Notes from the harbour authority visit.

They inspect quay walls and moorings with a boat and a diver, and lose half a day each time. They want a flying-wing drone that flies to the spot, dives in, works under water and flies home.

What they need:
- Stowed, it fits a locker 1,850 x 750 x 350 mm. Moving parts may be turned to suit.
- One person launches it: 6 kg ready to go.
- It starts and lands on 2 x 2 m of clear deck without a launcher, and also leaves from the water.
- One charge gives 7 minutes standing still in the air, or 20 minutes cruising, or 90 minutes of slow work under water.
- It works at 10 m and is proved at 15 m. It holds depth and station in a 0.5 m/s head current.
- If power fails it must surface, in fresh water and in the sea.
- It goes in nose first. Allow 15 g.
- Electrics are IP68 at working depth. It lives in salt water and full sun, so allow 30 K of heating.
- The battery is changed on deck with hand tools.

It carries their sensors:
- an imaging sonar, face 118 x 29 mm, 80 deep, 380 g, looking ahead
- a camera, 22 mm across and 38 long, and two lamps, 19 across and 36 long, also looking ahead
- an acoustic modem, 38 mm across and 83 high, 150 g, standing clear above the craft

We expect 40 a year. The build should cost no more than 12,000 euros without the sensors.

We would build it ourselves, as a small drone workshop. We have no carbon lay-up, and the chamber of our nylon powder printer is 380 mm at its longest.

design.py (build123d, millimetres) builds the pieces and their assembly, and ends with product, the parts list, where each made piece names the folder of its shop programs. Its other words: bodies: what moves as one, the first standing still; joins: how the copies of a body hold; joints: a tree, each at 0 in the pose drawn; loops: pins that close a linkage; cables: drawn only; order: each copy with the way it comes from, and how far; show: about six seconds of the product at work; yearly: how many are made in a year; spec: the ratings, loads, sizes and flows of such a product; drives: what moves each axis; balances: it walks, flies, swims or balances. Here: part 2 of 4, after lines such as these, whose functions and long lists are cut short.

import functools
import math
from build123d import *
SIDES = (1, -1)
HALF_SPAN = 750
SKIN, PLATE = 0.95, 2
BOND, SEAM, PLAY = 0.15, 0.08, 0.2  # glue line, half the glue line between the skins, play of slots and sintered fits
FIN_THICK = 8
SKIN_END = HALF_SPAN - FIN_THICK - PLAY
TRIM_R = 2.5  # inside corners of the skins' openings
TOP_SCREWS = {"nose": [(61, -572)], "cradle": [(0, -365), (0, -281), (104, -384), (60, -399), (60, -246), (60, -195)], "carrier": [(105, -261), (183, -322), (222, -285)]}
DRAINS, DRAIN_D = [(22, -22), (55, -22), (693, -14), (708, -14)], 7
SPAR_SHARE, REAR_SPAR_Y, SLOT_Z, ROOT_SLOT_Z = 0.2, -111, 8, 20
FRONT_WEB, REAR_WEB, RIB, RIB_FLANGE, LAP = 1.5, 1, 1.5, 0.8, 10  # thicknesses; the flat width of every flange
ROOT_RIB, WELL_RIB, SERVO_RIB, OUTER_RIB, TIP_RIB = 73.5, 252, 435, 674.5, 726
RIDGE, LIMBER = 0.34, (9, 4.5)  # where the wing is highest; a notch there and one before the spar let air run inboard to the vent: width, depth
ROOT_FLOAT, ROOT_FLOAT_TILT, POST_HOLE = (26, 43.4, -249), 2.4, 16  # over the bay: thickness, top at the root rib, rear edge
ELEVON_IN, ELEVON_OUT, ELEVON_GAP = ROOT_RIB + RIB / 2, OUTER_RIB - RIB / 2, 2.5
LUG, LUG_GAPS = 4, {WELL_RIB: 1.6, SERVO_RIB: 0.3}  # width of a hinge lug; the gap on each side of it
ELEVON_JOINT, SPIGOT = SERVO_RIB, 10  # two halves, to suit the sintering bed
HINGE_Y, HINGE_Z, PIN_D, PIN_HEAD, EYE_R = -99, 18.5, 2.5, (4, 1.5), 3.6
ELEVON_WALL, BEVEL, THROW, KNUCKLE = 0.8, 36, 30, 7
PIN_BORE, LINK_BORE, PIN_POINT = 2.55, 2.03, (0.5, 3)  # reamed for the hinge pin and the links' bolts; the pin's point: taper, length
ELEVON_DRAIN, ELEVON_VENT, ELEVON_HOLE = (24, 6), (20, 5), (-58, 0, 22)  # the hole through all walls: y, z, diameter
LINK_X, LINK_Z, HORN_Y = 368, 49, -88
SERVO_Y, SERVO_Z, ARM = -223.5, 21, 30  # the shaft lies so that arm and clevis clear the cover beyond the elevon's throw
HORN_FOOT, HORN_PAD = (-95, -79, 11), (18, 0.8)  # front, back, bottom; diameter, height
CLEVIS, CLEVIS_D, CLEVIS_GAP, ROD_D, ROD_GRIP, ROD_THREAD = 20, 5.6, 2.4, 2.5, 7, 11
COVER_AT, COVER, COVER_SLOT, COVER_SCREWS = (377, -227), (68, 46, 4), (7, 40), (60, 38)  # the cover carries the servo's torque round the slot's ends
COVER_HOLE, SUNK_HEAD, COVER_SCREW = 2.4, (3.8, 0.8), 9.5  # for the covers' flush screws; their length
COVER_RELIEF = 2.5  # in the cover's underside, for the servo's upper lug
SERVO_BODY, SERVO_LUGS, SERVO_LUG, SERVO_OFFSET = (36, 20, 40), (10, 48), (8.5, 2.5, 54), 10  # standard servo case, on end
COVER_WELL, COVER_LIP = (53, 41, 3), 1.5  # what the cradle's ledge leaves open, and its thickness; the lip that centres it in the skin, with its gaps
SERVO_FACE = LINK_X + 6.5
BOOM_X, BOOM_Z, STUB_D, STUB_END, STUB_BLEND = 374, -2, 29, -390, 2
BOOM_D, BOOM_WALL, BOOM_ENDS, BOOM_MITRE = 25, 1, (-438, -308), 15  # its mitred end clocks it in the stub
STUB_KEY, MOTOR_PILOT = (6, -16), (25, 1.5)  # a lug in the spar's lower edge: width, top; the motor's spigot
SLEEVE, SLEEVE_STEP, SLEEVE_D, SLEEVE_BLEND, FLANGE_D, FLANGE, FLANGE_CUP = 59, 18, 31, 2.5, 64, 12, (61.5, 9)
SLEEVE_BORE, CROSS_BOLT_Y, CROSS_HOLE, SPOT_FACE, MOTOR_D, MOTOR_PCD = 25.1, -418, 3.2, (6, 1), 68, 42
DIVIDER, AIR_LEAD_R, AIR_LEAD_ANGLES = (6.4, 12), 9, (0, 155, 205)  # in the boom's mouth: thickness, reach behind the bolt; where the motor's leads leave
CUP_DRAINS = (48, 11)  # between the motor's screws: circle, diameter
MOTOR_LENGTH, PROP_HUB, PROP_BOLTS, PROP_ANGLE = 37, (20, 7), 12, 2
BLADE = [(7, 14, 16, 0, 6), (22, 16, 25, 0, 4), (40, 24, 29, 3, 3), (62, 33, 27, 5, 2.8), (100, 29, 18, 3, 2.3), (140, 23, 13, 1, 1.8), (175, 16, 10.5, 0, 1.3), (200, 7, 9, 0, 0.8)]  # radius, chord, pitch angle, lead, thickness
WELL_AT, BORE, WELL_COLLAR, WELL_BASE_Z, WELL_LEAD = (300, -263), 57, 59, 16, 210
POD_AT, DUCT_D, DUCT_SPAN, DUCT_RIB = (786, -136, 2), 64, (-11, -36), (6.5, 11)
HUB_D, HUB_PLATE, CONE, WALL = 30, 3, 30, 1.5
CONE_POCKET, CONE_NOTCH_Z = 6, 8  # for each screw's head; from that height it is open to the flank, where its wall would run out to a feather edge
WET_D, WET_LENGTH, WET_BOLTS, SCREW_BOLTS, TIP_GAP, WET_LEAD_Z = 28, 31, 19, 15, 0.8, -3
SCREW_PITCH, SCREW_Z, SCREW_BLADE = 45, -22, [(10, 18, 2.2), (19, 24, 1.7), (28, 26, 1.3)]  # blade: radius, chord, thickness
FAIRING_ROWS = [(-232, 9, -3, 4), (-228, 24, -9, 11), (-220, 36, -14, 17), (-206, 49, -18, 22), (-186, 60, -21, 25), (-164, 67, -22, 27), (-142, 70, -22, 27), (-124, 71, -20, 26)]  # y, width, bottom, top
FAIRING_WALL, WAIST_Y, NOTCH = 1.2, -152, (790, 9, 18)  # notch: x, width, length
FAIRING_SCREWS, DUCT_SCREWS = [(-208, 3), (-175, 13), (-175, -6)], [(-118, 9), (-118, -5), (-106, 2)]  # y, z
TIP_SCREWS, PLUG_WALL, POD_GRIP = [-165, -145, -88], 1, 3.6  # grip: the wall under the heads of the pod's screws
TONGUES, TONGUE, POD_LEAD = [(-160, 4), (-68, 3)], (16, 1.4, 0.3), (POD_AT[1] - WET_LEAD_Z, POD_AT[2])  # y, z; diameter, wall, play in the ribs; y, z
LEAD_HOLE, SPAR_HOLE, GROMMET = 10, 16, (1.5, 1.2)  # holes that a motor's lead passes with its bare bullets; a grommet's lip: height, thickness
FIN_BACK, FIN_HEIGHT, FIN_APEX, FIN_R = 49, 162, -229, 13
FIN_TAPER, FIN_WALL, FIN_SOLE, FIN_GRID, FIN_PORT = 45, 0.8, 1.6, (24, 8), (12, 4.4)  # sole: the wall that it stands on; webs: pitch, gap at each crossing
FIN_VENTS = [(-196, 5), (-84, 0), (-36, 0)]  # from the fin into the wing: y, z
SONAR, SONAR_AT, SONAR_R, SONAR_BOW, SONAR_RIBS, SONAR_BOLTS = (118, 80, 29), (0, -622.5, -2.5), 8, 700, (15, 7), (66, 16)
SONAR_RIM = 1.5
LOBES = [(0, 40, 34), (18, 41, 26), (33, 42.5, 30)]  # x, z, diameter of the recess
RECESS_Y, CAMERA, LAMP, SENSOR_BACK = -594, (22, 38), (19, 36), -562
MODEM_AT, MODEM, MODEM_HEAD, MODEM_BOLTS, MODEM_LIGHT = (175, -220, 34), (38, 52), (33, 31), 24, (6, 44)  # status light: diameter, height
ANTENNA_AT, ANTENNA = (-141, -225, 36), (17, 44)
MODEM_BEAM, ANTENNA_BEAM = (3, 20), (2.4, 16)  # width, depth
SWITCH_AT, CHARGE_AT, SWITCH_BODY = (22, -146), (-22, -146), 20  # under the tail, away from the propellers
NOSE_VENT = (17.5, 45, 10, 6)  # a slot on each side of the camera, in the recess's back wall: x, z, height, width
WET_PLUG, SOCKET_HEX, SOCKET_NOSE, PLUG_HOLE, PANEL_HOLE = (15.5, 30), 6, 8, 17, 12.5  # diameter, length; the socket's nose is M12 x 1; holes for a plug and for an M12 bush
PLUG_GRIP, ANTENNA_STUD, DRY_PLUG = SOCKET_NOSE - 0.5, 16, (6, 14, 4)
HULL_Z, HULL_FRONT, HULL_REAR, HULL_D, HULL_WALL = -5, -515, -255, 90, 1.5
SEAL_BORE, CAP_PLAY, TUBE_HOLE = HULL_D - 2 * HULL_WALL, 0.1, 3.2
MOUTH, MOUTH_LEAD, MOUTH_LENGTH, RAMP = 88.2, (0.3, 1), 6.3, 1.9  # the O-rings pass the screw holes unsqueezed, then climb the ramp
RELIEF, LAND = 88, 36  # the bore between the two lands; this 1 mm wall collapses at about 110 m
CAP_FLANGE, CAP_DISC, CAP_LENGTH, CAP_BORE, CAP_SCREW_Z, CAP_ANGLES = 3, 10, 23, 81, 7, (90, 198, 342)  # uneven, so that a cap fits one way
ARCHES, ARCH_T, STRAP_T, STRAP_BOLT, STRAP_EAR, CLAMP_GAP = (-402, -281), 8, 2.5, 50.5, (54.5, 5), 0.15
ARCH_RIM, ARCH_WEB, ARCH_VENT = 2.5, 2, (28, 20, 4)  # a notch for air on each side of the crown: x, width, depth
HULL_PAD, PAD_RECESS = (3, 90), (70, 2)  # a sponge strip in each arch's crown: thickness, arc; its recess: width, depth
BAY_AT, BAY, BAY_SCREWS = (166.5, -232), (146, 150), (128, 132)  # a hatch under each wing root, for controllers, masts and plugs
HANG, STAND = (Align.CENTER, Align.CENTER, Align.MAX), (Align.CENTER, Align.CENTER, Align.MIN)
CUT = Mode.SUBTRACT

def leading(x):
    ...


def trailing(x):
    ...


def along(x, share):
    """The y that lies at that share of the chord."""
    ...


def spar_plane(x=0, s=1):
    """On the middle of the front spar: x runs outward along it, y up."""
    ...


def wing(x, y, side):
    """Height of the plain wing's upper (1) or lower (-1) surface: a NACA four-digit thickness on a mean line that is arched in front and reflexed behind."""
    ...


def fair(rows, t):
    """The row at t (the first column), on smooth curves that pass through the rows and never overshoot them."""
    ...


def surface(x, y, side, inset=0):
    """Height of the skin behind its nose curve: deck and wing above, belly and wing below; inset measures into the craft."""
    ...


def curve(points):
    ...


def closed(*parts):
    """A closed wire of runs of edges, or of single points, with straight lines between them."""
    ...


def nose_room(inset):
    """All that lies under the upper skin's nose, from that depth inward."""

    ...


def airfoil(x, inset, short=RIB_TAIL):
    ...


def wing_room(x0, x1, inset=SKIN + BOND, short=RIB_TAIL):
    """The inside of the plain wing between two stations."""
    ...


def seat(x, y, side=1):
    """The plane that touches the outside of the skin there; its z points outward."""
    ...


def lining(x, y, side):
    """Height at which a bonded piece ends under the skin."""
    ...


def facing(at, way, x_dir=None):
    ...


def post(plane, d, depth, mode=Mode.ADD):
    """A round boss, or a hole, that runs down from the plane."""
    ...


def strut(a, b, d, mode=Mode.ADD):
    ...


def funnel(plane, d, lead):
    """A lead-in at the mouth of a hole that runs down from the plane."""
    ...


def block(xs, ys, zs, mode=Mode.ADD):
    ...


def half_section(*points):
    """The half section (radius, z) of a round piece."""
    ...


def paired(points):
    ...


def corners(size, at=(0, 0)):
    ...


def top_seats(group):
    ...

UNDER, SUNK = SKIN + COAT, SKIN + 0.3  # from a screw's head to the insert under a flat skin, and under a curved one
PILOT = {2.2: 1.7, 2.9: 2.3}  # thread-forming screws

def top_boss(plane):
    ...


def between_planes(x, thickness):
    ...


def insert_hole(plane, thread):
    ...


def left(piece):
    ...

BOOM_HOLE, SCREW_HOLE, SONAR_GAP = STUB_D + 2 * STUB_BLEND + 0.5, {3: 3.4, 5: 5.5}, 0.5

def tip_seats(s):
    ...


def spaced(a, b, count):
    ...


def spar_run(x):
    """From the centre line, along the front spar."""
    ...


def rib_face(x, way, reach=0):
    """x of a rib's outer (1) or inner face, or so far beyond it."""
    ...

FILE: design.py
def root_float_plane():
    """The middle of the right slab, which leans about the spar's normal as the skin falls outward."""
    (thick, top, _), spar = ROOT_FLOAT, spar_plane(ROOT_RIB)
    return Plane(spar.origin + Vector(0, 0, top - thick / 2), x_dir=spar.x_dir, z_dir=(0, 0, 1)).location * Rot(0, ROOT_FLOAT_TILT, 0)


def make_root_float():  # a slab under the upper skin, behind the spar; the carrier's posts pass it
    thick, _, rear = ROOT_FLOAT
    plane, glue = Plane(root_float_plane()), FRONT_WEB / 2 + BOND
    flat = lambda x, y: tuple(round(v, 1) for v in plane.to_local_coords(Vector(x, y, plane.origin.Z)))[:2]
    inner, outer = ROOT_RIB + LAP + 3, WELL_RIB - 4
    start, end, relief = flat(inner, along(inner, SPAR_SHARE))[0] + 2, flat(outer, along(outer, SPAR_SHARE))[0], spar_run(BAY_AT[0] - ROOT_RIB)
    with BuildPart() as foam:
        with BuildSketch():
            Polygon((start, glue + 3), (relief, glue + 3), (relief + 20, glue), (end, glue), flat(outer, rear), flat(inner, rear), align=None)
        extrude(amount=thick)
        for x, y in TOP_SCREWS["carrier"]:
            post(Plane((*flat(x, y), thick)), POST_HOLE, thick, CUT)
    return foam.part


# ---- Elevons


def elevon_section(x, inset=0):
    """A round nose about the hinge pin, the wing's two surfaces, and a bevel below that lets it droop."""
    top = lambda y, side: wing(x, y, side) - side * inset
    rake, lean = math.atan(wing(x, HINGE_Y, 1) - wing(x, HINGE_Y + 1, 1)), math.radians(BEVEL)
    r = (top(HINGE_Y, 1) - HINGE_Z) * math.cos(rake)
    on_nose = lambda turn: Vector(x, HINGE_Y + r * math.sin(turn), HINGE_Z + r * math.cos(turn))
    crown, chin = on_nose(rake), on_nose(-math.pi / 2 - lean)
    heel = chin.Y + (chin.Z - top(HINGE_Y + 22, -1)) * math.tan(lean)
    end = trailing(x) - 4 * inset
    upper = curve([crown, *[(x, y, top(y, 1)) for y in spaced(crown.Y, end, 5)[1:]]])
    lower = curve([(x, y, top(y, -1)) for y in spaced(end, heel, 5)])
    return closed([Edge.make_three_point_arc(chin, on_nose(-math.pi / 4), crown), upper], [lower])


def elevon_run(x0, x1, inset=0):
    return Solid.make_loft([elevon_section(x, inset) for x in (x0, x1)], ruled=True)


def elevon_half(x0, x1, cells, lugs, inboard):
    """A thin shell with a solid knuckle at each end, which is reamed for the pin, and at each rib's lug."""
    on_pin = lambda x: (x, HINGE_Y, HINGE_Z)
    with BuildPart() as elevon:
        add(elevon_run(x0, x1))
        with BuildPart(mode=CUT):
            for cell in cells:
                block(cell, (REAR_SPAR_Y, FIN_BACK), (-LINK_Z, LINK_Z))
            add(elevon_run(x0, x1, ELEVON_WALL), mode=Mode.INTERSECT)
            for x, reach in ((x0, KNUCKLE), (x1, KNUCKLE), (WELL_RIB, KNUCKLE + 1)):
                block((x - reach, x + reach), (REAR_SPAR_Y, HINGE_Y + KNUCKLE), (HINGE_Z - 5, LINK_Z), CUT)
            block((LINK_X - 3, LINK_X + 3), (REAR_SPAR_Y, HORN_FOOT[1] + 3), (HORN_FOOT[2] - 2, LINK_Z), CUT)
        if inboard:
            with BuildPart():
                add(elevon_run(x1 - 1, x1 + SPIGOT, ELEVON_WALL + BOND))
                add(elevon_run(x1, x1 + SPIGOT + 1, 2 * ELEVON_WALL + BOND), mode=CUT)
                block((x1 - 2, x1 + 2 * SPIGOT), (REAR_SPAR_Y, HINGE_Y + KNUCKLE + 1), (-LINK_Z, LINK_Z), CUT)
            post(seat(LINK_X, sum(HORN_FOOT[:2]) / 2).offset(HORN_PAD[1]), HORN_PAD[0], HORN_PAD[1] + 0.5)
            block((LINK_X - PLATE / 2 - 0.1, LINK_X + PLATE / 2 + 0.1), (HORN_FOOT[0] - 0.1, HORN_FOOT[1] + 0.1), (HORN_FOOT[2] - 0.1, LINK_Z), CUT)
        for a, b in cells:  # each cell floods and drains by a slot under its tail, and breathes by one high in its nose, under the skin's lip
            for plane, slot in ((Plane(((a + b) / 2, trailing(a) - 12, 1)), ELEVON_DRAIN), (facing(((a + b) / 2, HINGE_Y, HINGE_Z + 2), (0, 1, 0), (1, 0, 0)), ELEVON_VENT)):
                with BuildSketch(plane):
                    SlotOverall(*slot)
                extrude(amount=-12, mode=CUT)
        for lug in lugs:
            with BuildSketch(Plane.YZ.offset(lug)):
                with Locations((HINGE_Y, HINGE_Z)):
                    Polygon((-12, 13), (-12, -13), (-1, -13), (3.5, -2.5), (2.3, 3.4), align=None)
                    Circle(EYE_R + 0.6)
            extrude(amount=LUG / 2 + LUG_GAPS[lug], both=True, mode=CUT)
        strut(on_pin(0), on_pin(HALF_SPAN), PIN_BORE, CUT)
        strut(on_pin(x0 + KNUCKLE + 1), on_pin(x1 - KNUCKLE - 1), PIN_D + 0.5, CUT)
        for x in (x0 + KNUCKLE, x1 - (LUG / 2 + LUG_GAPS[SERVO_RIB]) * inboard):
            funnel(facing(on_pin(x), (1, 0, 0)), PIN_BORE, 0.8)
        strut((0, *ELEVON_HOLE[:2]), (HALF_SPAN, *ELEVON_HOLE[:2]), ELEVON_HOLE[2], CUT)
    return elevon.part


ELEVON_ENDS = ELEVON_IN + ELEVON_GAP, ELEVON_OUT - ELEVON_GAP


@functools.cache
def make_right_inner_elevon():
    start = ELEVON_ENDS[0]
    cells = [(start + 1.2, 160), (161, WELL_RIB - 0.5), (WELL_RIB + 0.5, LINK_X - 0.5), (LINK_X + 0.5, ELEVON_JOINT - 1.6)]
    return elevon_half(start, ELEVON_JOINT, cells, (WELL_RIB, SERVO_RIB), True)


@functools.cache
def make_right_outer_elevon():
    end = ELEVON_ENDS[1]
    return elevon_half(ELEVON_JOINT + 0.05, end, [(ELEVON_JOINT - 1, 555), (556, end - 1.2)], (SERVO_RIB,), False)


def make_left_inner_elevon():
    return left(make_right_inner_elevon())


def make_left_outer_elevon():
    return left(make_right_outer_elevon())


PIN_LENGTH = TIP_RIB - ROOT_RIB + 10


def make_hinge_pin():  # its head is caught between the tip rib and the fin's plug
    with BuildPart() as pin:
        revolve(half_section((0, 0), (0, -PIN_LENGTH), (PIN_D / 2 - PIN_POINT[0], -PIN_LENGTH), (PIN_D / 2, PIN_POINT[1] - PIN_LENGTH), (PIN_D / 2, 0)), Axis.Z)
        Cylinder(PIN_HEAD[0] / 2, PIN_HEAD[1], align=STAND)
    return pin.part


def make_horn():
    front, rear, bottom = HORN_FOOT
    with BuildPart() as horn:
        with BuildSketch() as outline:
            Polygon((front, bottom), (rear, bottom), (rear, LINK_Z - 5), (HORN_Y - 2, LINK_Z + 7), (front, LINK_Z - 10), align=None)
            fillet(outline.vertices().sort_by(Axis.Y)[-3:], 3.4)
            with Locations((HORN_Y, LINK_Z)):
                Circle(LINK_BORE / 2, mode=CUT)
        extrude(amount=PLATE)
    return horn.part


ROD_LENGTH = HORN_Y - SERVO_Y - 2 * (CLEVIS - ROD_GRIP)


def make_pushrod():  # M2.5 at both ends
    with BuildPart() as rod:
        Cylinder(ROD_D / 2, ROD_LENGTH, align=STAND)
        chamfer(rod.edges().filter_by(GeomType.CIRCLE), 0.3)
    return rod.part


def make_clevis():
    with BuildPart() as clevis:
        with BuildSketch(Plane.YZ):
            with Locations((5, 0)):
                SlotCenterToCenter(10, CLEVIS_D - 0.2)
        extrude(amount=CLEVIS_D / 2, both=True)
        strut((0, 10, 0), (0, CLEVIS, 0), 5)
        block((-CLEVIS_GAP / 2, CLEVIS_GAP / 2), (-5, 9.5), (-5, 5), CUT)
        strut((-5, 0, 0), (5, 0, 0), LINK_BORE, CUT)
        strut((0, CLEVIS - ROD_GRIP - 2, 0), (0, CLEVIS, 0), ROD_D, CUT)
    return clevis.part


def spline_25t(plane):
    """The 25-tooth servo spline, 5.9 over its tips."""
    with BuildSketch(plane) as teeth:
        Polygon(*[Vector(2.95 - 0.3 * (k % 2), 0).rotate(Axis.Z, 90 + k * 7.2) for k in range(50)], align=None)
    return teeth.sketch


def servo_bolts():
    """y and z from the servo's shaft."""
    return corners(SERVO_LUGS, (0, -SERVO_OFFSET))


def make_servo_case():  # its shaft leaves the face x = 0 toward -x
    depth, width, length = SERVO_BODY
    with BuildPart() as case:
        with BuildSketch(Plane.YZ):
            with Locations((0, -SERVO_OFFSET)):
                RectangleRounded(width, length, 2)
        extrude(amount=depth)
        with BuildSketch(Plane.YZ.offset(SERVO_LUG[0])):
            with Locations((0, -SERVO_OFFSET)):
                RectangleRounded(width - 2, SERVO_LUG[2], 2)
            with Locations(*servo_bolts()):
                Circle(1.7, mode=CUT)
        extrude(amount=SERVO_LUG[1])
        strut((0, 0, 0), (8, 0, 0), 8.1, CUT)
    return case.part


def make_servo_output():
    with BuildPart() as output:
        strut((-1, 0, 0), (7.9, 0, 0), 8)
        extrude(spline_25t(Plane.YZ.offset(-1)), amount=4.5, dir=(-1, 0, 0))
        strut((-6, 0, 0), (1, 0, 0), 3, CUT)
    return output.part


def make_servo_arm():
    with BuildPart() as arm:
        with BuildSketch(Plane.YZ):
            Polygon((-4.5, 0), (4.5, 0), (2.8, ARM), (-2.8, ARM), align=None)
            with Locations((0, ARM)):
                Circle(2.8)
                Circle(LINK_BORE / 2, mode=CUT)
        extrude(amount=PLATE / 2, both=True)
        strut((-PLATE / 2, 0, 0), (5, 0, 0), 10)
        extrude(spline_25t(Plane.YZ.offset(PLATE / 2)), amount=5, dir=(1, 0, 0), mode=CUT)
        strut((-2, 0, 0), (2, 0, 0), 3.2, CUT)
    return arm.part


def cover_plane(s=1):
    """Under the servo cover; x points outboard."""
    top = seat(s * COVER_AT[0], COVER_AT[1])
    return Plane(top.origin, x_dir=top.x_dir * s, z_dir=top.z_dir).offset(-COVER[2] - 0.2)


@functools.cache
def make_right_servo_cover():  # the servo hangs in a bracket under it, and lifts out with it
    ledge, long, middle = cover_plane(), COVER_WELL[1], SERVO_Z - SERVO_OFFSET
    lug_x, side, top = SERVO_FACE + SERVO_LUG[0], SERVO_BODY[1] / 2 + 0.3, ledge.origin.Z + COVER_RELIEF + 0.4
    rear, foot = COVER_AT[1] + long / 2 - 0.5, middle - SERVO_LUG[2] / 2
    with BuildPart() as cover:
        with BuildSketch(ledge):
            RectangleRounded(*COVER[:2], TRIM_R)
        extrude(amount=COVER[2])
        with BuildSketch(ledge):  # the lug slides in from the front, and its screws are reached from outboard
            with Locations((lug_x - COVER_AT[0] - 0.5, SERVO_Y - COVER_AT[1] + side - 0.8)):
                Rectangle(SERVO_LUG[1] + 1, COVER[1], align=(Align.MIN, Align.MAX))
                Rectangle(COVER[0], 2 * (side - 0.8), align=(Align.MIN, Align.MAX))
        extrude(amount=COVER_RELIEF, mode=CUT)
        block((SERVO_FACE, lug_x), (SERVO_Y - side + 1, rear), (foot, top))
        block((SERVO_FACE, lug_x), (COVER_AT[1] - long, SERVO_Y + side), [middle + s * (SERVO_BODY[2] / 2 + 0.3) for s in SIDES], CUT)
        block((SERVO_FACE, SERVO_FACE + 20), (SERVO_Y + side, rear), (foot, top))
        with BuildSketch(ledge):
            with Locations((LINK_X - COVER_AT[0], 0)):
                RectangleRounded(*COVER_SLOT, 1)
        extrude(amount=5, both=True, mode=CUT)
        with Locations(*[facing(ledge.from_local_coords((x, y, COVER[2])), ledge.z_dir) for x, y in corners(COVER_SCREWS)]):
            CounterSinkHole(COVER_HOLE / 2, SUNK_HEAD[0] / 2 + 0.1, COVER[2] + 1, counter_sink_angle=90)
        for y, z in servo_bolts():
            post(facing((lug_x, SERVO_Y + y, SERVO_Z + z), (1, 0, 0)), PILOT[2.9], SERVO_LUG[0] - 0.9, CUT)
    return cover.part


def make_left_servo_cover():
    return left(make_right_servo_cover())


@functools.cache
def make_right_servo_cradle():  # a ledge for the cover, bonded under the skin
    ledge, (wide, long, deep) = cover_plane(), COVER_WELL
    with BuildPart() as cradle:
        with BuildSketch(ledge.offset(-deep)):
            RectangleRounded(COVER[0] + 12, COVER[1] + 18, 6)
        extrude(amount=deep + COVER[2] + 2)
        add(wing_room(COVER_AT[0] - 60, COVER_AT[0] + 60), mode=Mode.INTERSECT)
        with BuildPart():
            with BuildSketch(ledge.offset(-1)):
                RectangleRounded(COVER[0] + 2 * COVER_LIP - 2 * PLAY, COVER[1] + 2 * COVER_LIP - 3 * PLAY, TRIM_R + COVER_LIP)
            extrude(amount=COVER[2] + 2.5)
            add(wing_room(COVER_AT[0] - 60, COVER_AT[0] + 60, 0.1), mode=Mode.INTERSECT)
        with BuildSketch(ledge):
            RectangleRounded(COVER[0] + 0.7, COVER[1] + 0.7, TRIM_R)
        extrude(amount=COVER[2] + 2.5, mode=CUT)
        with BuildSketch(ledge):
            Rectangle(wide, long)
        extrude(amount=-deep - 1, mode=CUT)
        block((SERVO_FACE, SERVO_FACE + SERVO_BODY[0] + 0.5), [SERVO_Y + s * (SERVO_BODY[1] / 2 + 0.4) for s in SIDES], (0, LINK_Z), CUT)
        for at in corners(COVER_SCREWS):
            hole = facing(ledge.from_local_coords(at), ledge.z_dir)
            post(hole.offset(-1), 6, 5)
            post(hole, PILOT[2.2], 6.5, CUT)
    return cradle.part


def make_left_servo_cradle():
    return left(make_right_servo_cradle())


# ---- Air drives


def stub_ring(r, ahead):
    """The line in which a cylinder about the boom meets the wing's nose, moved forward."""

    def point(angle):
        x, z = BOOM_X + r * math.cos(angle), BOOM_Z + r * math.sin(angle)
        y = min(spaced(leading(x), along(x, 0.12), 900), key=lambda y: abs(wing(x, y, 1 if z > 0 else -1) - z))
        return x, y - ahead, z

    return Wire([Edge.make_spline([point(angle) for angle in spaced(0, 2 * math.pi, 25)[:-1]], periodic=True, parameters=list(range(25)))])


def stub_blend():
    """The blend at the stub's root, which fills the hole in the skins."""
    r = STUB_D / 2
    end = lambda y: Wire([Edge.make_spline([(BOOM_X + (r - 1) * math.cos(a), y, BOOM_Z + (r - 1) * math.sin(a)) for a in spaced(0, 2 * math.pi, 25)[:-1]], periodic=True, parameters=list(range(25)))])
    rings = [stub_ring(r + grow, ahead) for grow, ahead in ((-0.5, 7), (0.6, 2), (STUB_BLEND, 0.2), (STUB_BLEND, -4), (-0.5, -14))]
    return Solid.make_loft([end(STUB_END + 2), *rings, end(BOOM_ENDS[1])], ruled=True)


def boom_foot():
    """The boom's mitred rear end, in the craft; z points forward."""
    return facing((BOOM_X, BOOM_ENDS[1], BOOM_Z), Vector(0, -1, 0).rotate(Axis.Z, BOOM_MITRE))


@functools.cache
def make_right_boom_stub():
    spar, mouth = spar_plane(BOOM_X).offset(FRONT_WEB / 2 + BOND), (BOOM_X, STUB_END, BOOM_Z)
    with BuildPart() as stub:
        block((BOOM_X - 1, BOOM_X + 1), (leading(BOOM_X), spar.origin.Y + 10), (-50, 50))  # web to both skins
        with BuildSketch(spar):
            Rectangle(36, 100)
        extrude(amount=2)
        split(bisect_by=spar)
        with BuildSketch(spar):
            with Locations((0, STUB_KEY[1])):
                Rectangle(STUB_KEY[0], 20, align=(Align.CENTER, Align.MAX))
        extrude(amount=-FRONT_WEB - 1)
        add(wing_room(BOOM_X - 30, BOOM_X + 30), mode=Mode.INTERSECT)
        with BuildPart():
            strut(mouth, (BOOM_X, spar.origin.Y + 10, BOOM_Z), STUB_D)
            split(bisect_by=spar)
            add(stub_blend())
        with BuildPart(mode=CUT):
            strut(mouth, (BOOM_X, spar.origin.Y, BOOM_Z), BOOM_D + PLAY)
            split(bisect_by=boom_foot())
        strut(mouth, (BOOM_X, spar.origin.Y + 10, BOOM_Z), BOOM_D - 2 * BOOM_WALL, CUT)
        funnel(facing(mouth, (0, -1, 0)), BOOM_D + PLAY, 0.6)
    return stub.part


def make_left_boom_stub():
    return left(make_right_boom_stub())


def make_boom():  # z from its rear end forward
    with BuildPart() as boom:
        with BuildSketch(Plane.XY.offset(-BOOM_D)):
            Circle(BOOM_D / 2)
            Circle(BOOM_D / 2 - BOOM_WALL, mode=CUT)
        extrude(amount=BOOM_D + BOOM_ENDS[1] - BOOM_ENDS[0])
        split(bisect_by=Plane.XY.rotated((0, BOOM_MITRE, 0)))
        post(facing((0, BOOM_D, BOOM_ENDS[1] - CROSS_BOLT_Y), (0, 1, 0)), CROSS_HOLE, 2 * BOOM_D, CUT)
    return boom.part


def make_boom_divider():  # bonded in the boom's mouth, round the cross bolt: the leads pass on each side and never meet the thread; z from the bolt forward
    thick, behind = DIVIDER
    mouth = CROSS_BOLT_Y - BOOM_ENDS[0]
    with BuildPart() as divider:
        with BuildSketch(Plane.XZ) as blade:
            Polygon((0, -behind), (thick / 2, -3), (thick / 2, 3), (0.6, mouth), (-0.6, mouth), (-thick / 2, 3), (-thick / 2, -3), align=None)
            fillet(blade.vertices().sort_by(Axis.Y)[:5], 1)
            Circle(SCREW_HOLE[3] / 2, mode=CUT)
        extrude(amount=BOOM_D, both=True)
        Cylinder(BOOM_D / 2 - BOOM_WALL - BOND, 4 * mouth, mode=Mode.INTERSECT)
    return divider.part


def motor_bolts():
    return corners((MOTOR_PCD / math.sqrt(2),) * 2)


def cup_drains():
    return [tuple(Vector(CUP_DRAINS[0] / 2, 0).rotate(Axis.Z, 90 * k))[:2] for k in range(4)]


def make_motor_sleeve():  # z from its rear end forward
    bore, cup, c = SLEEVE_BORE / 2, SLEEVE - FLANGE_CUP[1], 0.5
    with BuildPart() as sleeve:
        revolve(half_section(
            (bore + c, 0), (STUB_D / 2, 0), (STUB_D / 2, SLEEVE_STEP), (SLEEVE_D / 2, SLEEVE_STEP + 1), (SLEEVE_D / 2, SLEEVE - FLANGE - 2 * SLEEVE_BLEND),
            (SLEEVE_D / 2 + SLEEVE_BLEND, SLEEVE - FLANGE), (FLANGE_D / 2 - 1, SLEEVE - FLANGE), (FLANGE_D / 2, SLEEVE - FLANGE + 1), (FLANGE_D / 2, SLEEVE), (FLANGE_CUP[0] / 2, SLEEVE), (FLANGE_CUP[0] / 2, cup), (bore, cup), (bore, c)), Axis.Z)
        for x, y in motor_bolts():
            post(Plane((x, y, SLEEVE)), SCREW_HOLE[3], FLANGE, CUT)
        for x, y in cup_drains():
            post(Plane((x, y, SLEEVE)), CUP_DRAINS[1], FLANGE, CUT)
        z = STUB_END - CROSS_BOLT_Y
        strut((0, 0, z), (0, SLEEVE_D, z), CROSS_HOLE, CUT)
        strut((0, SLEEVE_D / 2 - SPOT_FACE[1], z), (0, SLEEVE_D, z), SPOT_FACE[0], CUT)
        strut((0, 0, z), (0, -SLEEVE_D, z), 3, CUT)  # M3
    return sleeve.part


AIR_BEARINGS, WET_BEARINGS = (3, 26), (-8, -25)  # z of each bearing's lower face
AIR_BEARING, WET_BEARING = (8, 10.6, 11, 16, 5), (4, 5.6, 6, 9, 4)  # 688 and 684: bore, inner ring's outside, outer ring's inside, outside, width
BEARING_PRESS = 0.01

def stack(d, core, slots, z, height):
    """A wound and potted stator: a core, and a coil under each pole shoe."""
    pitch = math.pi * d / slots
    with BuildSketch(Plane.XY.offset(z)) as poles:
        Circle(core / 2)
        with PolarLocations((core + d) / 4 - 0.5, slots):
            Rectangle((d - core) / 2, 0.82 * pitch * core / d)
        Circle(d / 2 - 0.6, mode=Mode.INTERSECT)
    return poles.sketch, height


def magnets(inside, outside, count, z):
    with BuildSketch(Plane.XY.offset(z)) as ring:
        with PolarLocations((inside + outside) / 4 + 0.2, count):
            Rectangle((outside - inside) / 2 + 0.4, 0.75 * math.pi * inside / count)
    return ring.sketch


def make_air_stator():  # z forward from its mounting face
    (rear, front), rim, pilot = AIR_BEARINGS, FLANGE_CUP[1] + PLAY, MOTOR_PILOT[0] / 2
    bore, width = AIR_BEARING[3] - BEARING_PRESS, AIR_BEARING[4]
    shoulder, boss = bore / 2 - 1, bore / 2 + 2.5
    with BuildPart() as stator:
        revolve(half_section(
            (bore / 2, 0), (pilot - 1, 0), (pilot - 1, -MOTOR_PILOT[1]), (pilot - 0.5, -MOTOR_PILOT[1]), (pilot, 0.5 - MOTOR_PILOT[1]), (pilot, 0),
            (26, 0), (26, rim), (MOTOR_D / 2, rim), (MOTOR_D / 2, rim + 2.8), (boss, rim + 2.8), (boss, front + width), (shoulder, front + width), (shoulder, rear + width), (bore / 2, rear + width)), Axis.Z)
        extrude(*stack(60, 42, 24, front - 9, 10))
        post(Plane.XY.offset(front), 2 * shoulder, front - rear, CUT)
        post(Plane.XY.offset(front + width), bore, width, CUT)
        for x, y in motor_bolts():
            post(facing((x, y, 0), (0, 0, -1)), 3, 6.5, CUT)
    return stator.part


def make_air_rotor():
    rear, front = AIR_BEARINGS
    r, top, skirt = MOTOR_D / 2 - 0.5, MOTOR_LENGTH, FLANGE_CUP[1] + 4
    shaft, shoulder, ring = AIR_BEARING[0] / 2, AIR_BEARING[1] / 2 - 0.1, front + AIR_BEARING[4]
    with BuildPart() as rotor:
        revolve(half_section(
            (0, rear + 0.2), (shaft, rear + 0.2), (shaft, ring), (shoulder, ring), (shoulder, top - 5), (r - 3, top - 5), (r - 1.5, top - 7), (r - 1.5, skirt), (r, skirt), (r, top - 9), (r - 0.6, top - 8.4), (r - 0.6, top - 4),
            (r - 2.6, top - 2), (11, top - 2), (10, top), (2, top), (2, top + 4), (0, top + 4)), Axis.Z)
        extrude(magnets(60, 2 * r - 3, 28, front - 9), amount=10)
        post(facing((0, 0, rear), (0, 0, -1)), 5, 12, CUT)
        for s in SIDES:
            post(Plane((s * PROP_BOLTS / 2, 0, top)), 3, 5.8, CUT)
    return rotor.part


def spacer(bearing, faces):
    """Between the inner rings, ground to the length of the stator's shoulder: the shaft screw clamps ring, spacer and ring, and spares the balls."""
    bore, ring, *_, width = bearing
    return make_ring(bore + 0.1, ring - 0.2, min(faces) + width, max(faces))


def make_air_spacer():
    return spacer(AIR_BEARING, AIR_BEARINGS)


def make_thruster_spacer():
    return spacer(WET_BEARING, WET_BEARINGS)


@functools.cache
def make_right_propeller():  # z forward from the motor's face
    def section(radius, chord, pitch, lead, thick):
        plane = Plane((radius, -lead, PROP_HUB[1] / 2), x_dir=Vector(0, -1, 0).rotate(Axis.X, -pitch), z_dir=(1, 0, 0))
        ring = [plane.from_local_coords((chord / 2 * math.cos(a), thick / 2 * math.sin(a))) for a in spaced(0, 2 * math.pi, 17)]
        return Wire([curve(ring[:9]), curve(ring[8:])])  # back and face

    blade = Solid.make_loft([section(r, *fair(BLADE, r)) for r in spaced(BLADE[0][0], BLADE[-1][0], 16)])
    with BuildPart() as propeller:
        add([blade, blade.rotate(Axis.Z, 180)])
        post(Plane.XY, 2 * PROP_HUB[0], 5, CUT)
        post(Plane.XY.offset(PROP_HUB[1] + 5), PROP_HUB[0], 5, CUT)
        Cylinder(PROP_HUB[0] / 2 + 0.2, PROP_HUB[1], align=STAND)
        post(Plane.XY.offset(PROP_HUB[1]), 4.05, PROP_HUB[1], CUT)
        for s in SIDES:
            post(Plane((s * PROP_BOLTS / 2, 0, PROP_HUB[1])), 3.2, PROP_HUB[1], CUT)
    return propeller.part


def make_left_propeller():
    return left(make_right_propeller())


# ---- Thrusters: z points upstream from the motor's mounting face


def make_thruster_stator():
    upper, lower = WET_BEARINGS
    with BuildPart() as stator:
        revolve(half_section((3.9, 0), (WET_D / 2, 0), (WET_D / 2, -6), (6, -6), (6, lower), (3.9, lower)), Axis.Z)
        extrude(*stack(23, 13, 12, -23, 14))
        post(Plane.XY, 7.8, -lower, CUT)
        post(Plane.XY, 9 - BEARING_PRESS, -upper, CUT)
        post(Plane.XY.offset(lower + 4), 9 - BEARING_PRESS, 4, CUT)
        for s in SIDES:
            post(Plane((0, s * WET_BOLTS / 2, 0)), 3, 5.5, CUT)
    return stator.part


def make_thruster_rotor():
    upper, lower = WET_BEARINGS
    r = WET_D / 2
    with BuildPart() as rotor:
        revolve(half_section((0, upper + 3.8), (2, upper + 3.8), (2, lower), (2.7, lower), (2.7, lower - 1), (r - 1.2, lower - 1), (r - 1.2, -7), (r, -7), (r, -WET_LENGTH), (0, -WET_LENGTH)), Axis.Z)
        extrude(magnets(22.6, WET_D - 2.4, 14, -23), amount=14)
        post(Plane.XY.offset(upper + 4), 2.5, 8, CUT)
        for s in SIDES:
            post(facing((s * SCREW_BOLTS / 2, 0, -WET_LENGTH), (0, 0, -1)), 3, 5, CUT)
    return rotor.part


@functools.cache
def make_right_impeller():  # three blades of even pitch on a hub that fits over the rotor
    hub, seat_z = WET_D / 2 + PLAY + 1.3, -WET_LENGTH - HUB_PLATE

    def section(radius, chord, thick):
        slope = math.degrees(math.atan2(SCREW_PITCH, 2 * math.pi * radius))
        with BuildSketch(Plane((radius, 0, SCREW_Z), x_dir=Vector(0, 1, 0).rotate(Axis.X, slope), z_dir=(1, 0, 0))) as sketch:
            SlotOverall(chord, thick)
        return sketch.sketch

    with BuildPart() as blade:
        loft([section(*row) for row in SCREW_BLADE])
        Cylinder(BORE / 2 - TIP_GAP, 2 * WET_LENGTH, rotation=(0, 0, 180), mode=Mode.INTERSECT)
    with BuildPart() as impeller:
        with BuildSketch(Plane.XZ):
            with BuildLine():
                Polyline((hub, -WET_LENGTH), (hub, -9), (0, -9), (0, seat_z - 6), (3, seat_z - 6))
                RadiusArc((3, seat_z - 6), (hub, -WET_LENGTH), -14)
            make_face()
        revolve(axis=Axis.Z)
        with PolarLocations(0, 3, 60):
            add(blade.part)
        post(Plane.XY, WET_D + 2 * PLAY, WET_LENGTH, CUT)
        for s in SIDES:
            post(Plane((s * SCREW_BOLTS / 2, 0, 0)), SCREW_HOLE[3], 50, CUT)
            post(Plane((s * SCREW_BOLTS / 2, 0, seat_z)), 6.2, 10, CUT)
    return impeller.part


def make_left_impeller():
    return left(make_right_impeller())


def make_thruster_cone():  # z from the hub plate
    with BuildPart() as cone:
        with BuildSketch(Plane.XZ):
            with BuildLine():
                Polyline((0, CONE), (0, 0), (HUB_D / 2, 0))
                RadiusArc((HUB_D / 2, 0), (1, CONE - 0.5), -48)
                RadiusArc((1, CONE - 0.5), (0, CONE), -1.25)
            make_face()
        revolve(axis=Axis.Z)
        with BuildPart(mode=CUT):  # hollow, but for a wall round each screw
            revolve(half_section((0, 0), (5, 0), (5, 2), (HUB_D / 2 - 2, 2), (11, 11), (7, 20), (0, CONE - 3)), Axis.Z)
            for s in SIDES:
                post(Plane((0, s * WET_BOLTS / 2, CONE)), 8.4, CONE, CUT)
        for s in SIDES:
            post(Plane((0, s * WET_BOLTS / 2, CONE)), SCREW_HOLE[3], CONE, CUT)
            post(Plane((0, s * WET_BOLTS / 2, CONE)), CONE_POCKET, CONE - HUB_PLATE, CUT)
            block(between_planes(0, CONE_POCKET), (s * WET_BOLTS / 2, s * HUB_D / 2), (CONE_NOTCH_Z, CONE), CUT)
    return cone.part


def hub_plate(plane):
    """The plate between motor and cone: a spigot for the cone, and the motor's two screw holes."""
    post(plane.offset(HUB_PLATE), HUB_D, HUB_PLATE)
    post(plane.offset(HUB_PLATE + 2), 10 - 2 * PLAY, 2)
    for s in SIDES:
        post(facing(plane.from_local_coords((0, s * WET_BOLTS / 2, HUB_PLATE)), plane.z_dir), SCREW_HOLE[3], HUB_PLATE, CUT)


def well_plane(s=1):
    return Plane((s * WELL_AT[0], WELL_AT[1], WELL_BASE_Z))


@functools.cache
def make_right_well_liner():
    plane, span = well_plane(), (WELL_AT[0] - 45, WELL_AT[0] + 45)
    with BuildPart() as liner:
        post(plane.offset(60), BORE + 11, 120)  # a flange under each skin
        add(wing_room(*span, SKIN + BOND + WALL, 40), mode=CUT)
        post(plane.offset(60), BORE + 2 * WALL, 120)
        add(wing_room(*span), mode=Mode.INTERSECT)
        with BuildPart():  # a collar centres it in each skin
            post(plane.offset(60), WELL_COLLAR, 120)
            add(wing_room(*span, 0.1), mode=Mode.INTERSECT)
        post(plane.offset(60), BORE, 120, CUT)
        with BuildSketch(plane):
            with PolarLocations((BORE + HUB_D) / 4, 4):
                Rectangle((BORE - HUB_D) / 2 + 1.2, 4)
        extrude(amount=HUB_PLATE, both=True)
        hub_plate(plane)
        lead = Vector(1, 0).rotate(Axis.Z, WELL_LEAD)
        post(facing(plane.from_local_coords((0, 0, WET_LEAD_Z)) + lead * (BORE / 2 + 3), lead), LEAD_HOLE, 6, CUT)
    return liner.part


def make_left_well_liner():
    return left(make_right_well_liner())


def pod_plane(s=1):
    """x points outboard."""
    return facing((s * POD_AT[0], *POD_AT[1:]), (0, -1, 0), (s, 0, 0))


def make_tip_duct():
    front, rear = DUCT_SPAN
    r, foot = DUCT_D / 2, HALF_SPAN - POD_AT[0]
    with BuildPart() as duct:
        with BuildSketch(Plane.XZ) as ring:
            Polygon((BORE / 2, front), (BORE / 2, rear), (r - 1.8, rear), (r, front - 8), (r, front), align=None)
            fillet(ring.vertices().group_by(Axis.Y)[-1], 1.6)
        revolve(axis=Axis.Z)
        block((foot, -BORE / 2 - 1), (-12, 12), (front - 2, rear + 1))
        with BuildSketch(Plane.XZ, mode=Mode.PRIVATE) as outline:
            Polygon((HUB_D / 2 - 1, HUB_PLATE), (HUB_D / 2 - 1, 0), (HUB_D / 2, 0), (HUB_D / 2, -3), (BORE / 2 + 0.5, front - 2), (r - 1.2, front - 2), (r - 1.2, front + 1), (HUB_D / 2 + 1, HUB_PLATE), align=None)
        arm = extrude(outline.sketch, amount=1.5, both=True, mode=Mode.PRIVATE)
        for turn in (-90, 0, 90):
            add(arm.rotate(Axis.Z, turn))
            with BuildSketch(Plane.XY.offset(front - 2)):
                with PolarLocations(r - 2.5 + DUCT_RIB[0] / 2, 1, turn):
                    RectangleRounded(*DUCT_RIB, 1.5)
            extrude(amount=rear - front + 2)
        hub_plate(Plane.XY)
        for y, z in DUCT_SCREWS:
            post(facing((foot, z - POD_AT[2], POD_AT[1] - y), (-1, 0, 0)), PILOT[2.9], 6.5, CUT)
    return duct.part


def fairing_body(inset):
    """Lofted aft through D-shaped sections that lie flat on the fin."""
    x, first, last = HALF_SPAN + inset, FAIRING_ROWS[0][0], FAIRING_ROWS[-1][0]

    def section(y):
        width, bottom, top = fair(FAIRING_ROWS, y - inset)
        out, mid = HALF_SPAN + width - 1.2 * inset, (top + bottom) / 2
        halves = [Edge.make_bezier((x, y + 0, z), (x + 0.7 * (out - x), y, z), (out, y, mid + 0.95 * (z - mid)), (out, y, mid)) for z in (top - inset, bottom + inset)]
        return closed([halves[0], halves[1].reversed()])

    return Solid.make_loft([section(first + inset + (last - first) * k**1.7) for k in spaced(0, 1, 14)])


@functools.cache
def make_right_tip_fairing():
    x, y = POD_AT[:2]
    with BuildPart() as fairing:
        add(fairing_body(0))
        add(fairing_body(FAIRING_WALL), mode=CUT)
        for at in FAIRING_SCREWS:
            post(facing((HALF_SPAN, *at), (-1, 0, 0)), 7, 8)
            post(facing((HALF_SPAN, *at), (-1, 0, 0)), PILOT[2.9], 6.5, CUT)
        with BuildSketch():  # the open waist, through which the thruster draws its water
            Polygon((HALF_SPAN - 1, WAIST_Y), (x + 14, WAIST_Y), (x + 25, WAIST_Y + 12), (x + 27, 0), (HALF_SPAN - 1, 0), align=None)
            with Locations((NOTCH[0], WAIST_Y)):
                Rectangle(NOTCH[1], 2 * NOTCH[2])
        extrude(amount=40, both=True, mode=CUT)
        block((x, x + DUCT_D), (y - DUCT_SPAN[0] - 0.3, 0), (-40, 40), CUT)
    return fairing.part


def make_left_tip_fairing():
    return left(make_right_tip_fairing())


def fin_outline():
    with BuildSketch() as outline:
        Polygon((FIN_APEX, 0), (FIN_BACK, -FIN_HEIGHT), (FIN_BACK, FIN_HEIGHT), align=None)
        fillet(outline.vertices().group_by(Axis.X)[-1], FIN_R)
    return outline.sketch


def fin_body(inset):
    """Flat outside; the inside curves from each leading edge to the full thickness, and fills out to the wing's section."""
    outer, inner = HALF_SPAN - inset, HALF_SPAN - FIN_THICK + inset
    with BuildPart() as body:
        extrude(Plane.YZ.offset(outer) * offset(fin_outline(), -inset, mode=Mode.PRIVATE), amount=outer - inner, dir=(-1, 0, 0))
        for side in SIDES:
            edge = Vector(0, FIN_BACK - FIN_APEX, side * FIN_HEIGHT).normalized()
            inward = Vector(1, 0, 0).cross(edge) * -side
            with BuildSketch(Plane((inner, FIN_APEX, 0), x_dir=inward, z_dir=inward.cross(Vector(1, 0, 0)))):
                with BuildLine():
                    TangentArc((FIN_TAPER, 0), (0, FIN_THICK - PLATE), tangent=(-1, 0))
                    Polyline((0, FIN_THICK - PLATE), (-1, FIN_THICK - PLATE), (-1, 0), (FIN_TAPER, 0))
                make_face()
            extrude(amount=HALF_SPAN, both=True, mode=CUT)
        extrude(Face(airfoil(SKIN_END, inset)).moved(Pos(outer - SKIN_END, 0, 0)), amount=outer - inner, dir=(-1, 0, 0))
    return body.part


def fin_grid():
    """y and z of the crossings of its webs."""
    return [[FIN_BACK - FIN_GRID[0] * k for k in range(1, 11)], [FIN_GRID[0] * (k + 0.5) for k in range(-6, 6)]]


@functools.cache
def make_right_fin():
    """Two walls on a grid of webs, which floods and drains by ports in its sole. A plug and two tongues take the landing loads into the tip rib
    and the outer rib."""
    face, root, tip, (pitch, gap), (ys, zs) = HALF_SPAN - FIN_THICK, rib_face(TIP_RIB, 1, PLAY), rib_face(OUTER_RIB, -1, -0.5), FIN_GRID, fin_grid()
    pads = [(at, 3.2, 6.4) for at in FAIRING_SCREWS + DUCT_SCREWS] + [(POD_LEAD, LEAD_HOLE, LEAD_HOLE + 2 * GROMMET[0] + 0.6)]
    with BuildPart() as fin:
        add(fin_body(0))
        with BuildPart(mode=CUT):
            add(fin_body(FIN_WALL))
            with BuildSketch(Plane.YZ.offset(face)):
                with Locations(*[(y, z + pitch / 2) for y in ys for z in zs[:-1]]):
                    Rectangle(FIN_WALL, pitch - gap)
                with Locations(*[(y + pitch / 2, z) for y in ys for z in zs]):
                    Rectangle(pitch - gap, FIN_WALL)
                with Locations((FIN_BACK, 0)):
                    Rectangle(2 * FIN_SOLE, 2 * FIN_HEIGHT)
                for at, d in [*((at, bore + 2) for at, _, bore in pads), *((at, TONGUE[0]) for at in TONGUES)]:
                    with Locations(at):
                        Circle(d / 2)
            extrude(amount=FIN_THICK, mode=CUT)
        with BuildSketch(facing((HALF_SPAN - FIN_THICK / 2, FIN_BACK, 0), (0, 1, 0), (0, 0, 1))):
            with Locations(*[(z + pitch / 2, 0) for z in zs[1:-2]]):
                SlotOverall(*FIN_PORT)
        extrude(amount=-FIN_SOLE, mode=CUT)
        with BuildPart():
            for inset, short, mode in ((SKIN + BOND, 30, Mode.ADD), (SKIN + BOND + PLUG_WALL, 33, CUT)):
                extrude(Face(airfoil(SKIN_END, inset, short)).moved(Pos(PLAY, 0, 0)), face - root, dir=(-1, 0, 0), mode=mode)
        strut((root, HINGE_Y, HINGE_Z - 0.5), (face, HINGE_Y, HINGE_Z - 0.5), 7)
        strut((root, HINGE_Y, HINGE_Z), (root + PIN_HEAD[1], HINGE_Y, HINGE_Z), PIN_HEAD[0] + 0.6, CUT)
        for y, z in TONGUES:
            with BuildPart() as tongue:
                strut((tip, y, z), (face, y, z), TONGUE[0])
                chamfer(tongue.edges().sort_by(Axis.X)[0], 0.6)
            strut((tip, y, z), (HALF_SPAN - FIN_WALL, y, z), TONGUE[0] - 2 * TONGUE[1], CUT)
        for plane in tip_seats(1):
            post(plane.offset(-SUNK - 0.5), 7.6, 7.5)
            insert_hole(plane.offset(-SUNK), 3)
        for at, hole, bore in pads:
            strut((face, *at), (HALF_SPAN, *at), hole, CUT)
            strut((face, *at), (HALF_SPAN - POD_GRIP, *at), bore, CUT)
        for at in FIN_VENTS:
            strut((face, *at), (face + FIN_WALL + 1, *at), DRAIN_D, CUT)
    return fin.part


def make_left_fin():
    return left(make_right_fin())


# ---- Sensors and their mounts


def sonar_bolts():
    """x and z from the middle of its back."""
    return corners(SONAR_BOLTS)


SHELF_Z, SHELF, SONAR_BACK, SONAR_TAB = SONAR_AT[2] + SONAR[2] / 2 + PLAY, 2.5, SONAR_AT[1] + SONAR[1], (20, 5)
EYES = [(LOBES[0][0], LOBES[0][1], CAMERA), *((s * LOBES[2][0], LOBES[2][1], LAMP) for s in SIDES)]
EYE_BOLT, EYE_LEAD, EYE_HOLE = 4.5, -3.5, 9  # above and below the axis of the camera and of each lamp; the hole for its lead


def make_nose_bezel():
    ahead = Plane.XZ.offset(-RECESS_Y)
    with BuildPart() as bezel:
        with BuildSketch(ahead.offset(-2)):
            for x, z, d in paired(LOBES):
                with Locations((x, z)):
                    Circle(d / 2 - 0.25)
        extrude(amount=40)
        add(nose_room(0.05), mode=Mode.INTERSECT)
        with BuildSketch(ahead) as recess:
            for x, z, d in paired(LOBES[::2]):
                with Locations((x, z)):
                    Circle(d / 2 - WALL)
            with Locations((0, LOBES[1][1])):
                Rectangle(2 * LOBES[2][0], 16)
            fillet(recess.vertices(), 9)
        extrude(amount=40, mode=CUT)
        for x, z, size in EYES:  # sockets
            strut((x, RECESS_Y + 1, z), (x, SENSOR_BACK + 2, z), size[0] + 3)
            block((x - 1, x + 1), (RECESS_Y + 3, SENSOR_BACK), (SHELF_Z + 1, z))
        rear = SONAR_BACK + SONAR_TAB[1]
        with BuildSketch(Plane.XY.offset(SHELF_Z)):
            with Locations((0, rear)):
                RectangleRounded(SONAR[0] - 10, rear - RECESS_Y - 3, 4, align=(Align.CENTER, Align.MAX))
        extrude(amount=SHELF)
        with BuildSketch(Plane.XY.offset(SHELF_Z)):
            with Locations(*paired([(LOBES[2][0] / 2, (RECESS_Y + rear) / 2)])):
                RectangleRounded(23, 40, 5)
        extrude(amount=SHELF, mode=CUT)
        for x in (s * SONAR_BOLTS[0] / 2 for s in SIDES):  # the sonar slides in from the front, against two ribbed tabs
            block((x - SONAR_TAB[0] / 2, x + SONAR_TAB[0] / 2), (SONAR_BACK, rear), (SHELF_Z - SONAR[2] + 1, SHELF_Z + 1))
            block((x - 1, x + 1), (SENSOR_BACK - 1, rear), (SHELF_Z + 1, SHELF_Z + 10))
        for x, z in sonar_bolts():
            strut((x, SONAR_BACK, SONAR_AT[2] + z), (x, rear, SONAR_AT[2] + z), SCREW_HOLE[3], CUT)
        for s, plane in zip(SIDES, top_seats("nose")):
            with BuildPart():
                post(plane, 11, 12)
                add(nose_room(UNDER), mode=Mode.INTERSECT)
            low = plane.offset(-9.5).origin
            strut(low, (s * LOBES[2][0], low.Y, LOBES[2][1]), 9)
            strut(low, (s * (SONAR[0] / 2 - 10), low.Y, SHELF_Z + SHELF / 2), 9)
            insert_hole(plane.offset(-SUNK), 5)
        with BuildSketch(ahead.offset(1)):
            with Locations(*paired([NOSE_VENT[:2]])):
                SlotOverall(*NOSE_VENT[2:], rotation=90)
        extrude(amount=-4, mode=CUT)
        for x, z, size in EYES:
            strut((x, RECESS_Y - 1, z), (x, SENSOR_BACK, z), size[0] + 2 * PLAY, CUT)
            for offset, d in ((EYE_BOLT, SCREW_HOLE[3]), (EYE_LEAD, EYE_HOLE)):
                strut((x, SENSOR_BACK, z + offset), (x, SENSOR_BACK + 3, z + offset), d, CUT)
    return bezel.part


def make_sonar():  # the middle of its bowed face at y = 0
    count, pitch = SONAR_RIBS
    step = math.degrees(pitch / SONAR_BOW)
    with BuildPart() as sonar:
        with BuildSketch(Plane.XZ):
            RectangleRounded(SONAR[0], SONAR[2], SONAR_R)
        extrude(amount=-SONAR[1])
        with Locations((0, SONAR_BOW)):
            Cylinder(SONAR_BOW, 2 * SONAR[2], mode=Mode.INTERSECT)
            with PolarLocations(SONAR_BOW, count, -90 - step * (count - 1) / 2, step * count):
                Box(2, 2.4, SONAR[2] - 6, mode=CUT)
        with BuildPart(mode=CUT):  # the seam between the window and the housing's rim
            with BuildSketch(Plane.XZ):
                for inset, mode in ((SONAR_RIM, Mode.ADD), (SONAR_RIM + 0.6, CUT)):
                    RectangleRounded(SONAR[0] - 2 * inset, SONAR[2] - 2 * inset, SONAR_R - inset, mode=mode)
            extrude(amount=-SONAR_R)
            with Locations((0, SONAR_BOW)):
                Cylinder(SONAR_BOW - 0.6, 2 * SONAR[2], mode=CUT)
        for x, z in sonar_bolts():
            post(facing((x, SONAR[1], z), (0, 1, 0)), 3, 7, CUT)
    return sonar.part


def eye(size, lens, dome):
    """A sealed camera or lamp; z forward from its back."""
    d, length = size
    with BuildPart() as unit:
        Cylinder(d / 2, length, align=STAND)
        chamfer(unit.edges().sort_by(Axis.Z)[-1], 1)
        post(Plane.XY.offset(length), lens + 2, 1.5, CUT)
        radius = (lens**2 / 4 + dome**2) / (2 * dome)
        with Locations((0, 0, length - 1.5 + dome - radius)):
            Sphere(radius, arc_size1=0, align=None) if radius < d / 2 else Sphere(radius, arc_size1=math.degrees(math.asin(1 - (dome + 0.2) / radius)), align=None)
        post(facing((0, EYE_BOLT, 0), (0, 0, -1)), 3, 7, CUT)
    return unit.part


def make_camera():
    return eye(CAMERA, 16, 6)


def make_lamp():
    return eye(LAMP, 12, 1.4)


def make_modem():
    (d, body), (head, high) = MODEM, MODEM_HEAD
    with BuildPart() as modem:
        revolve(half_section((0, 0), (d / 2, 0), (d / 2, body - 9), (d / 2 - 0.6, body - 8.5), (d / 2, body - 8), (d / 2, body - 1.5), (head / 2, body), (head / 2, body + high), (0, body + high)), Axis.Z)
        fillet(modem.edges().filter_by(GeomType.CIRCLE).sort_by(Axis.Z)[-1], 3)
        post(facing((0, -d / 2 - 1, MODEM_LIGHT[1]), (0, -1, 0)), MODEM_LIGHT[0], 3)
        for s in SIDES:
            post(facing((s * MODEM_BOLTS / 2, 0, 0), (0, 0, -1)), 3, 7, CUT)
    return modem.part


def make_antenna():  # its M12 x 1 stud is its socket: the nut goes on first, then the plug
    d, high = ANTENNA
    with BuildPart() as antenna:
        revolve(half_section((0, -ANTENNA_STUD), (6, -ANTENNA_STUD), (6, 0), (d / 2, 0), (d / 2, high - 13), (d / 2 - 2.5, high - 9), (d / 2 - 3, high), (0, high)), Axis.Z)
        fillet(antenna.edges().filter_by(GeomType.CIRCLE).sort_by(Axis.Z)[-1], 2)
    return antenna.part


def mast_socket(at, d, holes, beam):
    """A cup that is bonded under the skin, with a beam to the well rib and one to the rear spar."""
    x, y, half, foot = *at[:2], beam[0] / 2, rib_face(WELL_RIB, -1, BOND)
    roof, room = seat(x, y).offset(-SKIN - BOND - 0.001 * d * d / 4), wing_room(x - 5, WELL_RIB)
    with BuildPart() as socket:
        post(Plane(at).offset(30), d + 4, 30 + HUB_PLATE)
        post(roof, d + 18, WALL)
        split(bisect_by=roof, keep=Keep.BOTTOM)
        with BuildPart():
            block((x + d / 2 + 1, foot), (y - half, y + half), (0, 60))
            block((foot - LIMBER[0], foot), (y - half, y + half), (lining(WELL_RIB, y, 1) - LIMBER[1], 60), CUT)  # lets the air pass
            block((x - half, x + half), (y + d / 2 + 1, REAR_SPAR_Y - REAR_WEB / 2 - BOND), (0, 60))
            add(room, mode=Mode.INTERSECT)
            add(room.moved(Pos(0, 0, -beam[1])), mode=CUT)
        post(Plane(at).offset(30), d + 2 * PLAY, 30, CUT)
        for offset, hole in holes:
            post(Plane((x + offset, *at[1:])), hole, HUB_PLATE, CUT)
    return socket.part


def make_modem_socket():
    return mast_socket(MODEM_AT, MODEM[0], [(0, PLUG_HOLE), *((s * MODEM_BOLTS / 2, SCREW_HOLE[3]) for s in SIDES)], MODEM_BEAM)


def make_antenna_socket():
    return left(mast_socket((-ANTENNA_AT[0], *ANTENNA_AT[1:]), ANTENNA[0], [(0, PANEL_HOLE)], ANTENNA_BEAM))


PANEL_FLANGE, PANEL_NUT, SWITCH_BUSH, CHARGE_NOSE = -UNDER - 0.2, 2.5, 4, 6
CHARGE_CAP_Z = SWITCH_BUSH + 1


def panel_body(top, bore, deep):
    """An M12 x 1 bush that goes through the skin from inside, so that its lead and plug need not; z = 0 is the skin's outside."""
    with BuildPart() as body:
        revolve(half_section((0, -SWITCH_BODY), (5, -SWITCH_BODY), (6.5, -12), (6.5, PANEL_FLANGE - 2), (8, PANEL_FLANGE - 2), (8, PANEL_FLANGE), (6, PANEL_FLANGE), (6, top), (0, top)), Axis.Z)
        post(Plane.XY.offset(top), bore, deep, CUT)
    return body.part


def make_main_switch():  # it is turned, so the sea can't work it
    return panel_body(SWITCH_BUSH, 6.1, 8)


def make_switch_knob():  # narrow enough for the nut to pass
    with BuildPart() as knob:
        post(Plane.XY.offset(SWITCH_BUSH + 0.2), 6, 8)
        post(Plane.XY.offset(SWITCH_BUSH + 2), 10.5, 1.8)
        with BuildSketch(Plane.XY.offset(SWITCH_BUSH + 2)):
            SlotOverall(10, 3.5, rotation=90)
        extrude(amount=7)
    return knob.part


def make_charge_socket():
    return panel_body(CHARGE_CAP_Z + CHARGE_NOSE, 8, 7)


def make_charge_cap():
    with BuildPart() as lid:
        Cylinder(8, CHARGE_NOSE + 3, align=STAND)
        chamfer(lid.edges().sort_by(Axis.Z)[-1], 1)
        Cylinder(6, CHARGE_NOSE, align=STAND, mode=CUT)
    return lid.part


# ---- Dry hull, all of it


def make_hull_cradle():
    edge, low = rib_face(ROOT_RIB, -1, BOND), HULL_Z + CLAMP_GAP
    under = lambda x, y: seat(x, y).offset(-8.4).origin
    with BuildPart() as cradle:
        for y in ARCHES:
            top = round(min(surface(x, y + ARCH_T / 2, 1) for x in (0, edge)) - 3)
            with BuildSketch(Plane.XZ.offset(-y)):
                with Locations((0, low)):
                    Rectangle(2 * edge, top - low, align=(Align.CENTER, Align.MIN))
                with Locations(*paired([(57, 22)])):
                    Circle(10, mode=CUT)
                with Locations(*paired([(ARCH_VENT[0], top)])):
                    SlotOverall(ARCH_VENT[1], 2 * ARCH_VENT[2], mode=CUT)
            extrude(amount=ARCH_T / 2, both=True)
            with BuildSketch(Plane.XZ.offset(-y - ARCH_T / 2)):  # pockets in its rear face
                with Locations(*paired([((edge + ARCH_T) / 2, low + ARCH_T + ARCH_RIM)])):
                    Rectangle(edge - ARCH_T - 2 * ARCH_RIM, top - low - ARCH_T - 2 * ARCH_RIM - ARCH_VENT[2], align=(Align.CENTER, Align.MIN))
                with Locations((0, HULL_Z)):
                    Circle(HULL_D / 2 + PAD_RECESS[1] + ARCH_RIM, mode=CUT)
            extrude(amount=ARCH_T - ARCH_WEB, mode=CUT)
        front, middle, ear, _, second, third = TOP_SCREWS["cradle"]
        runs = [(front, middle)]
        for s in SIDES:
            runs += [[(s * x, y) for x, y in run] for run in (((second[0], ARCHES[1]), second), (second, third))]
            foot = (s * second[0], ARCHES[0], under(*ear).Z - 2)
            strut(under(s * ear[0], ear[1]), foot, 6)
            strut((s * (edge - 7), ARCHES[0], low + 4), (s * (edge - 7), ARCHES[1], low + 4), 6)  # a rail under the yoke
        for a, b in runs:
            strut(under(*a), under(*b), 6)
        for plane in top_seats("cradle"):
            top_boss(plane)
        key = Plane((0, HULL_REAR + CAP_FLANGE - CAP_SCREW_Z, HULL_Z + HULL_D / 2 + 4))  # an eye round the rear cap's top screw locates the hull
        strut(under(0, ARCHES[1]), key.offset(-2.8).origin, 6)
        post(key, 11, 3.7)
        block((-2, 2), (HULL_REAR + PLAY, HULL_REAR + CAP_FLANGE), (key.origin.Z - 7, key.origin.Z))  # a key, which holds it proud unless the rear cap's keyway is there
        post(key.offset(1), 5.5 + 2 * PLAY, 8, CUT)
        strut((0, HULL_FRONT, HULL_Z), (0, HULL_REAR, HULL_Z), HULL_D, CUT)
        for y in ARCHES:  # recesses for the pads
            with BuildSketch(Plane.XZ.offset(-y)):
                with Locations((0, HULL_Z)):
                    Circle(HULL_D / 2 + PAD_RECESS[1])
                    Rectangle(PAD_RECESS[0], HULL_D, align=(Align.CENTER, Align.MIN), mode=Mode.INTERSECT)
            extrude(amount=ARCH_T / 2, both=True, mode=CUT)
        for plane in top_seats("cradle"):
            insert_hole(plane.offset(-UNDER), 5)
        for plane in strap_seats(low):
            insert_hole(plane, 3)
    return cradle.part


def make_hull_pad():  # about the hull's axis, which is y; it keeps the hull pressed into its strap when the nylon grows
    thick, arc = HULL_PAD
    with BuildPart() as pad:
        with BuildSketch(Plane.YZ.rotated((0, -arc / 2, 0))):
            with Locations((0, HULL_D / 2 + PAD_RECESS[1])):
                Rectangle(ARCH_T, thick, align=(Align.CENTER, Align.MAX))
        revolve(axis=Axis.Y, revolution_arc=arc)
    return pad.part


def strap_seats(z):
    return [facing((s * STRAP_BOLT, y, z), (0, 0, -1)) for y in ARCHES for s in SIDES]


def make_hull_strap():  # about the hull's axis, which is y; its screws stretch it by twice CLAMP_GAP, until the ears seat
    reach, thick = STRAP_EAR
    with BuildPart() as strap:
        with BuildSketch(Plane.XZ):
            Circle(HULL_D / 2 + STRAP_T)
            Rectangle(2 * reach, 2 * (thick + CLAMP_GAP))
            Circle(HULL_D / 2, mode=CUT)
            with Locations((0, -CLAMP_GAP)):
                Rectangle(2 * HULL_D, HULL_D, align=(Align.CENTER, Align.MIN), mode=CUT)
        extrude(amount=ARCH_T / 2 + 1, both=True)
        for s in SIDES:
            post(Plane((s * STRAP_BOLT, 0, 0)), SCREW_HOLE[3], 10, CUT)
    return strap.part


HULL_LENGTH, PILOT_END = HULL_REAR - HULL_FRONT, CAP_FLANGE + MOUTH_LENGTH - 0.3


def radial(angle, r, z):
    way = Vector(1, 0).rotate(Axis.Z, angle)
    return facing(way * r + Vector(0, 0, z), way)


def tube_seats():
    return [radial(angle, HULL_D / 2, z) for z in (CAP_SCREW_Z - CAP_FLANGE, HULL_LENGTH - CAP_SCREW_Z + CAP_FLANGE) for angle in CAP_ANGLES]


def make_hull_tube():  # z from its rear end forward; bored all through, for the seals
    r, mouth, (lead, length) = HULL_D / 2, MOUTH / 2, MOUTH_LEAD
    end = [(r, 0), (mouth + lead, 0), (mouth, length), (mouth, MOUTH_LENGTH), (SEAL_BORE / 2, MOUTH_LENGTH + RAMP), (SEAL_BORE / 2, LAND), (RELIEF / 2, LAND + 2 * RAMP)]
    with BuildPart() as tube:
        revolve(half_section(*end, *[(radius, HULL_LENGTH - z) for radius, z in end[::-1]]), Axis.Z)
        for plane in tube_seats():
            post(plane, TUBE_HOLE, 4, CUT)
    return tube.part
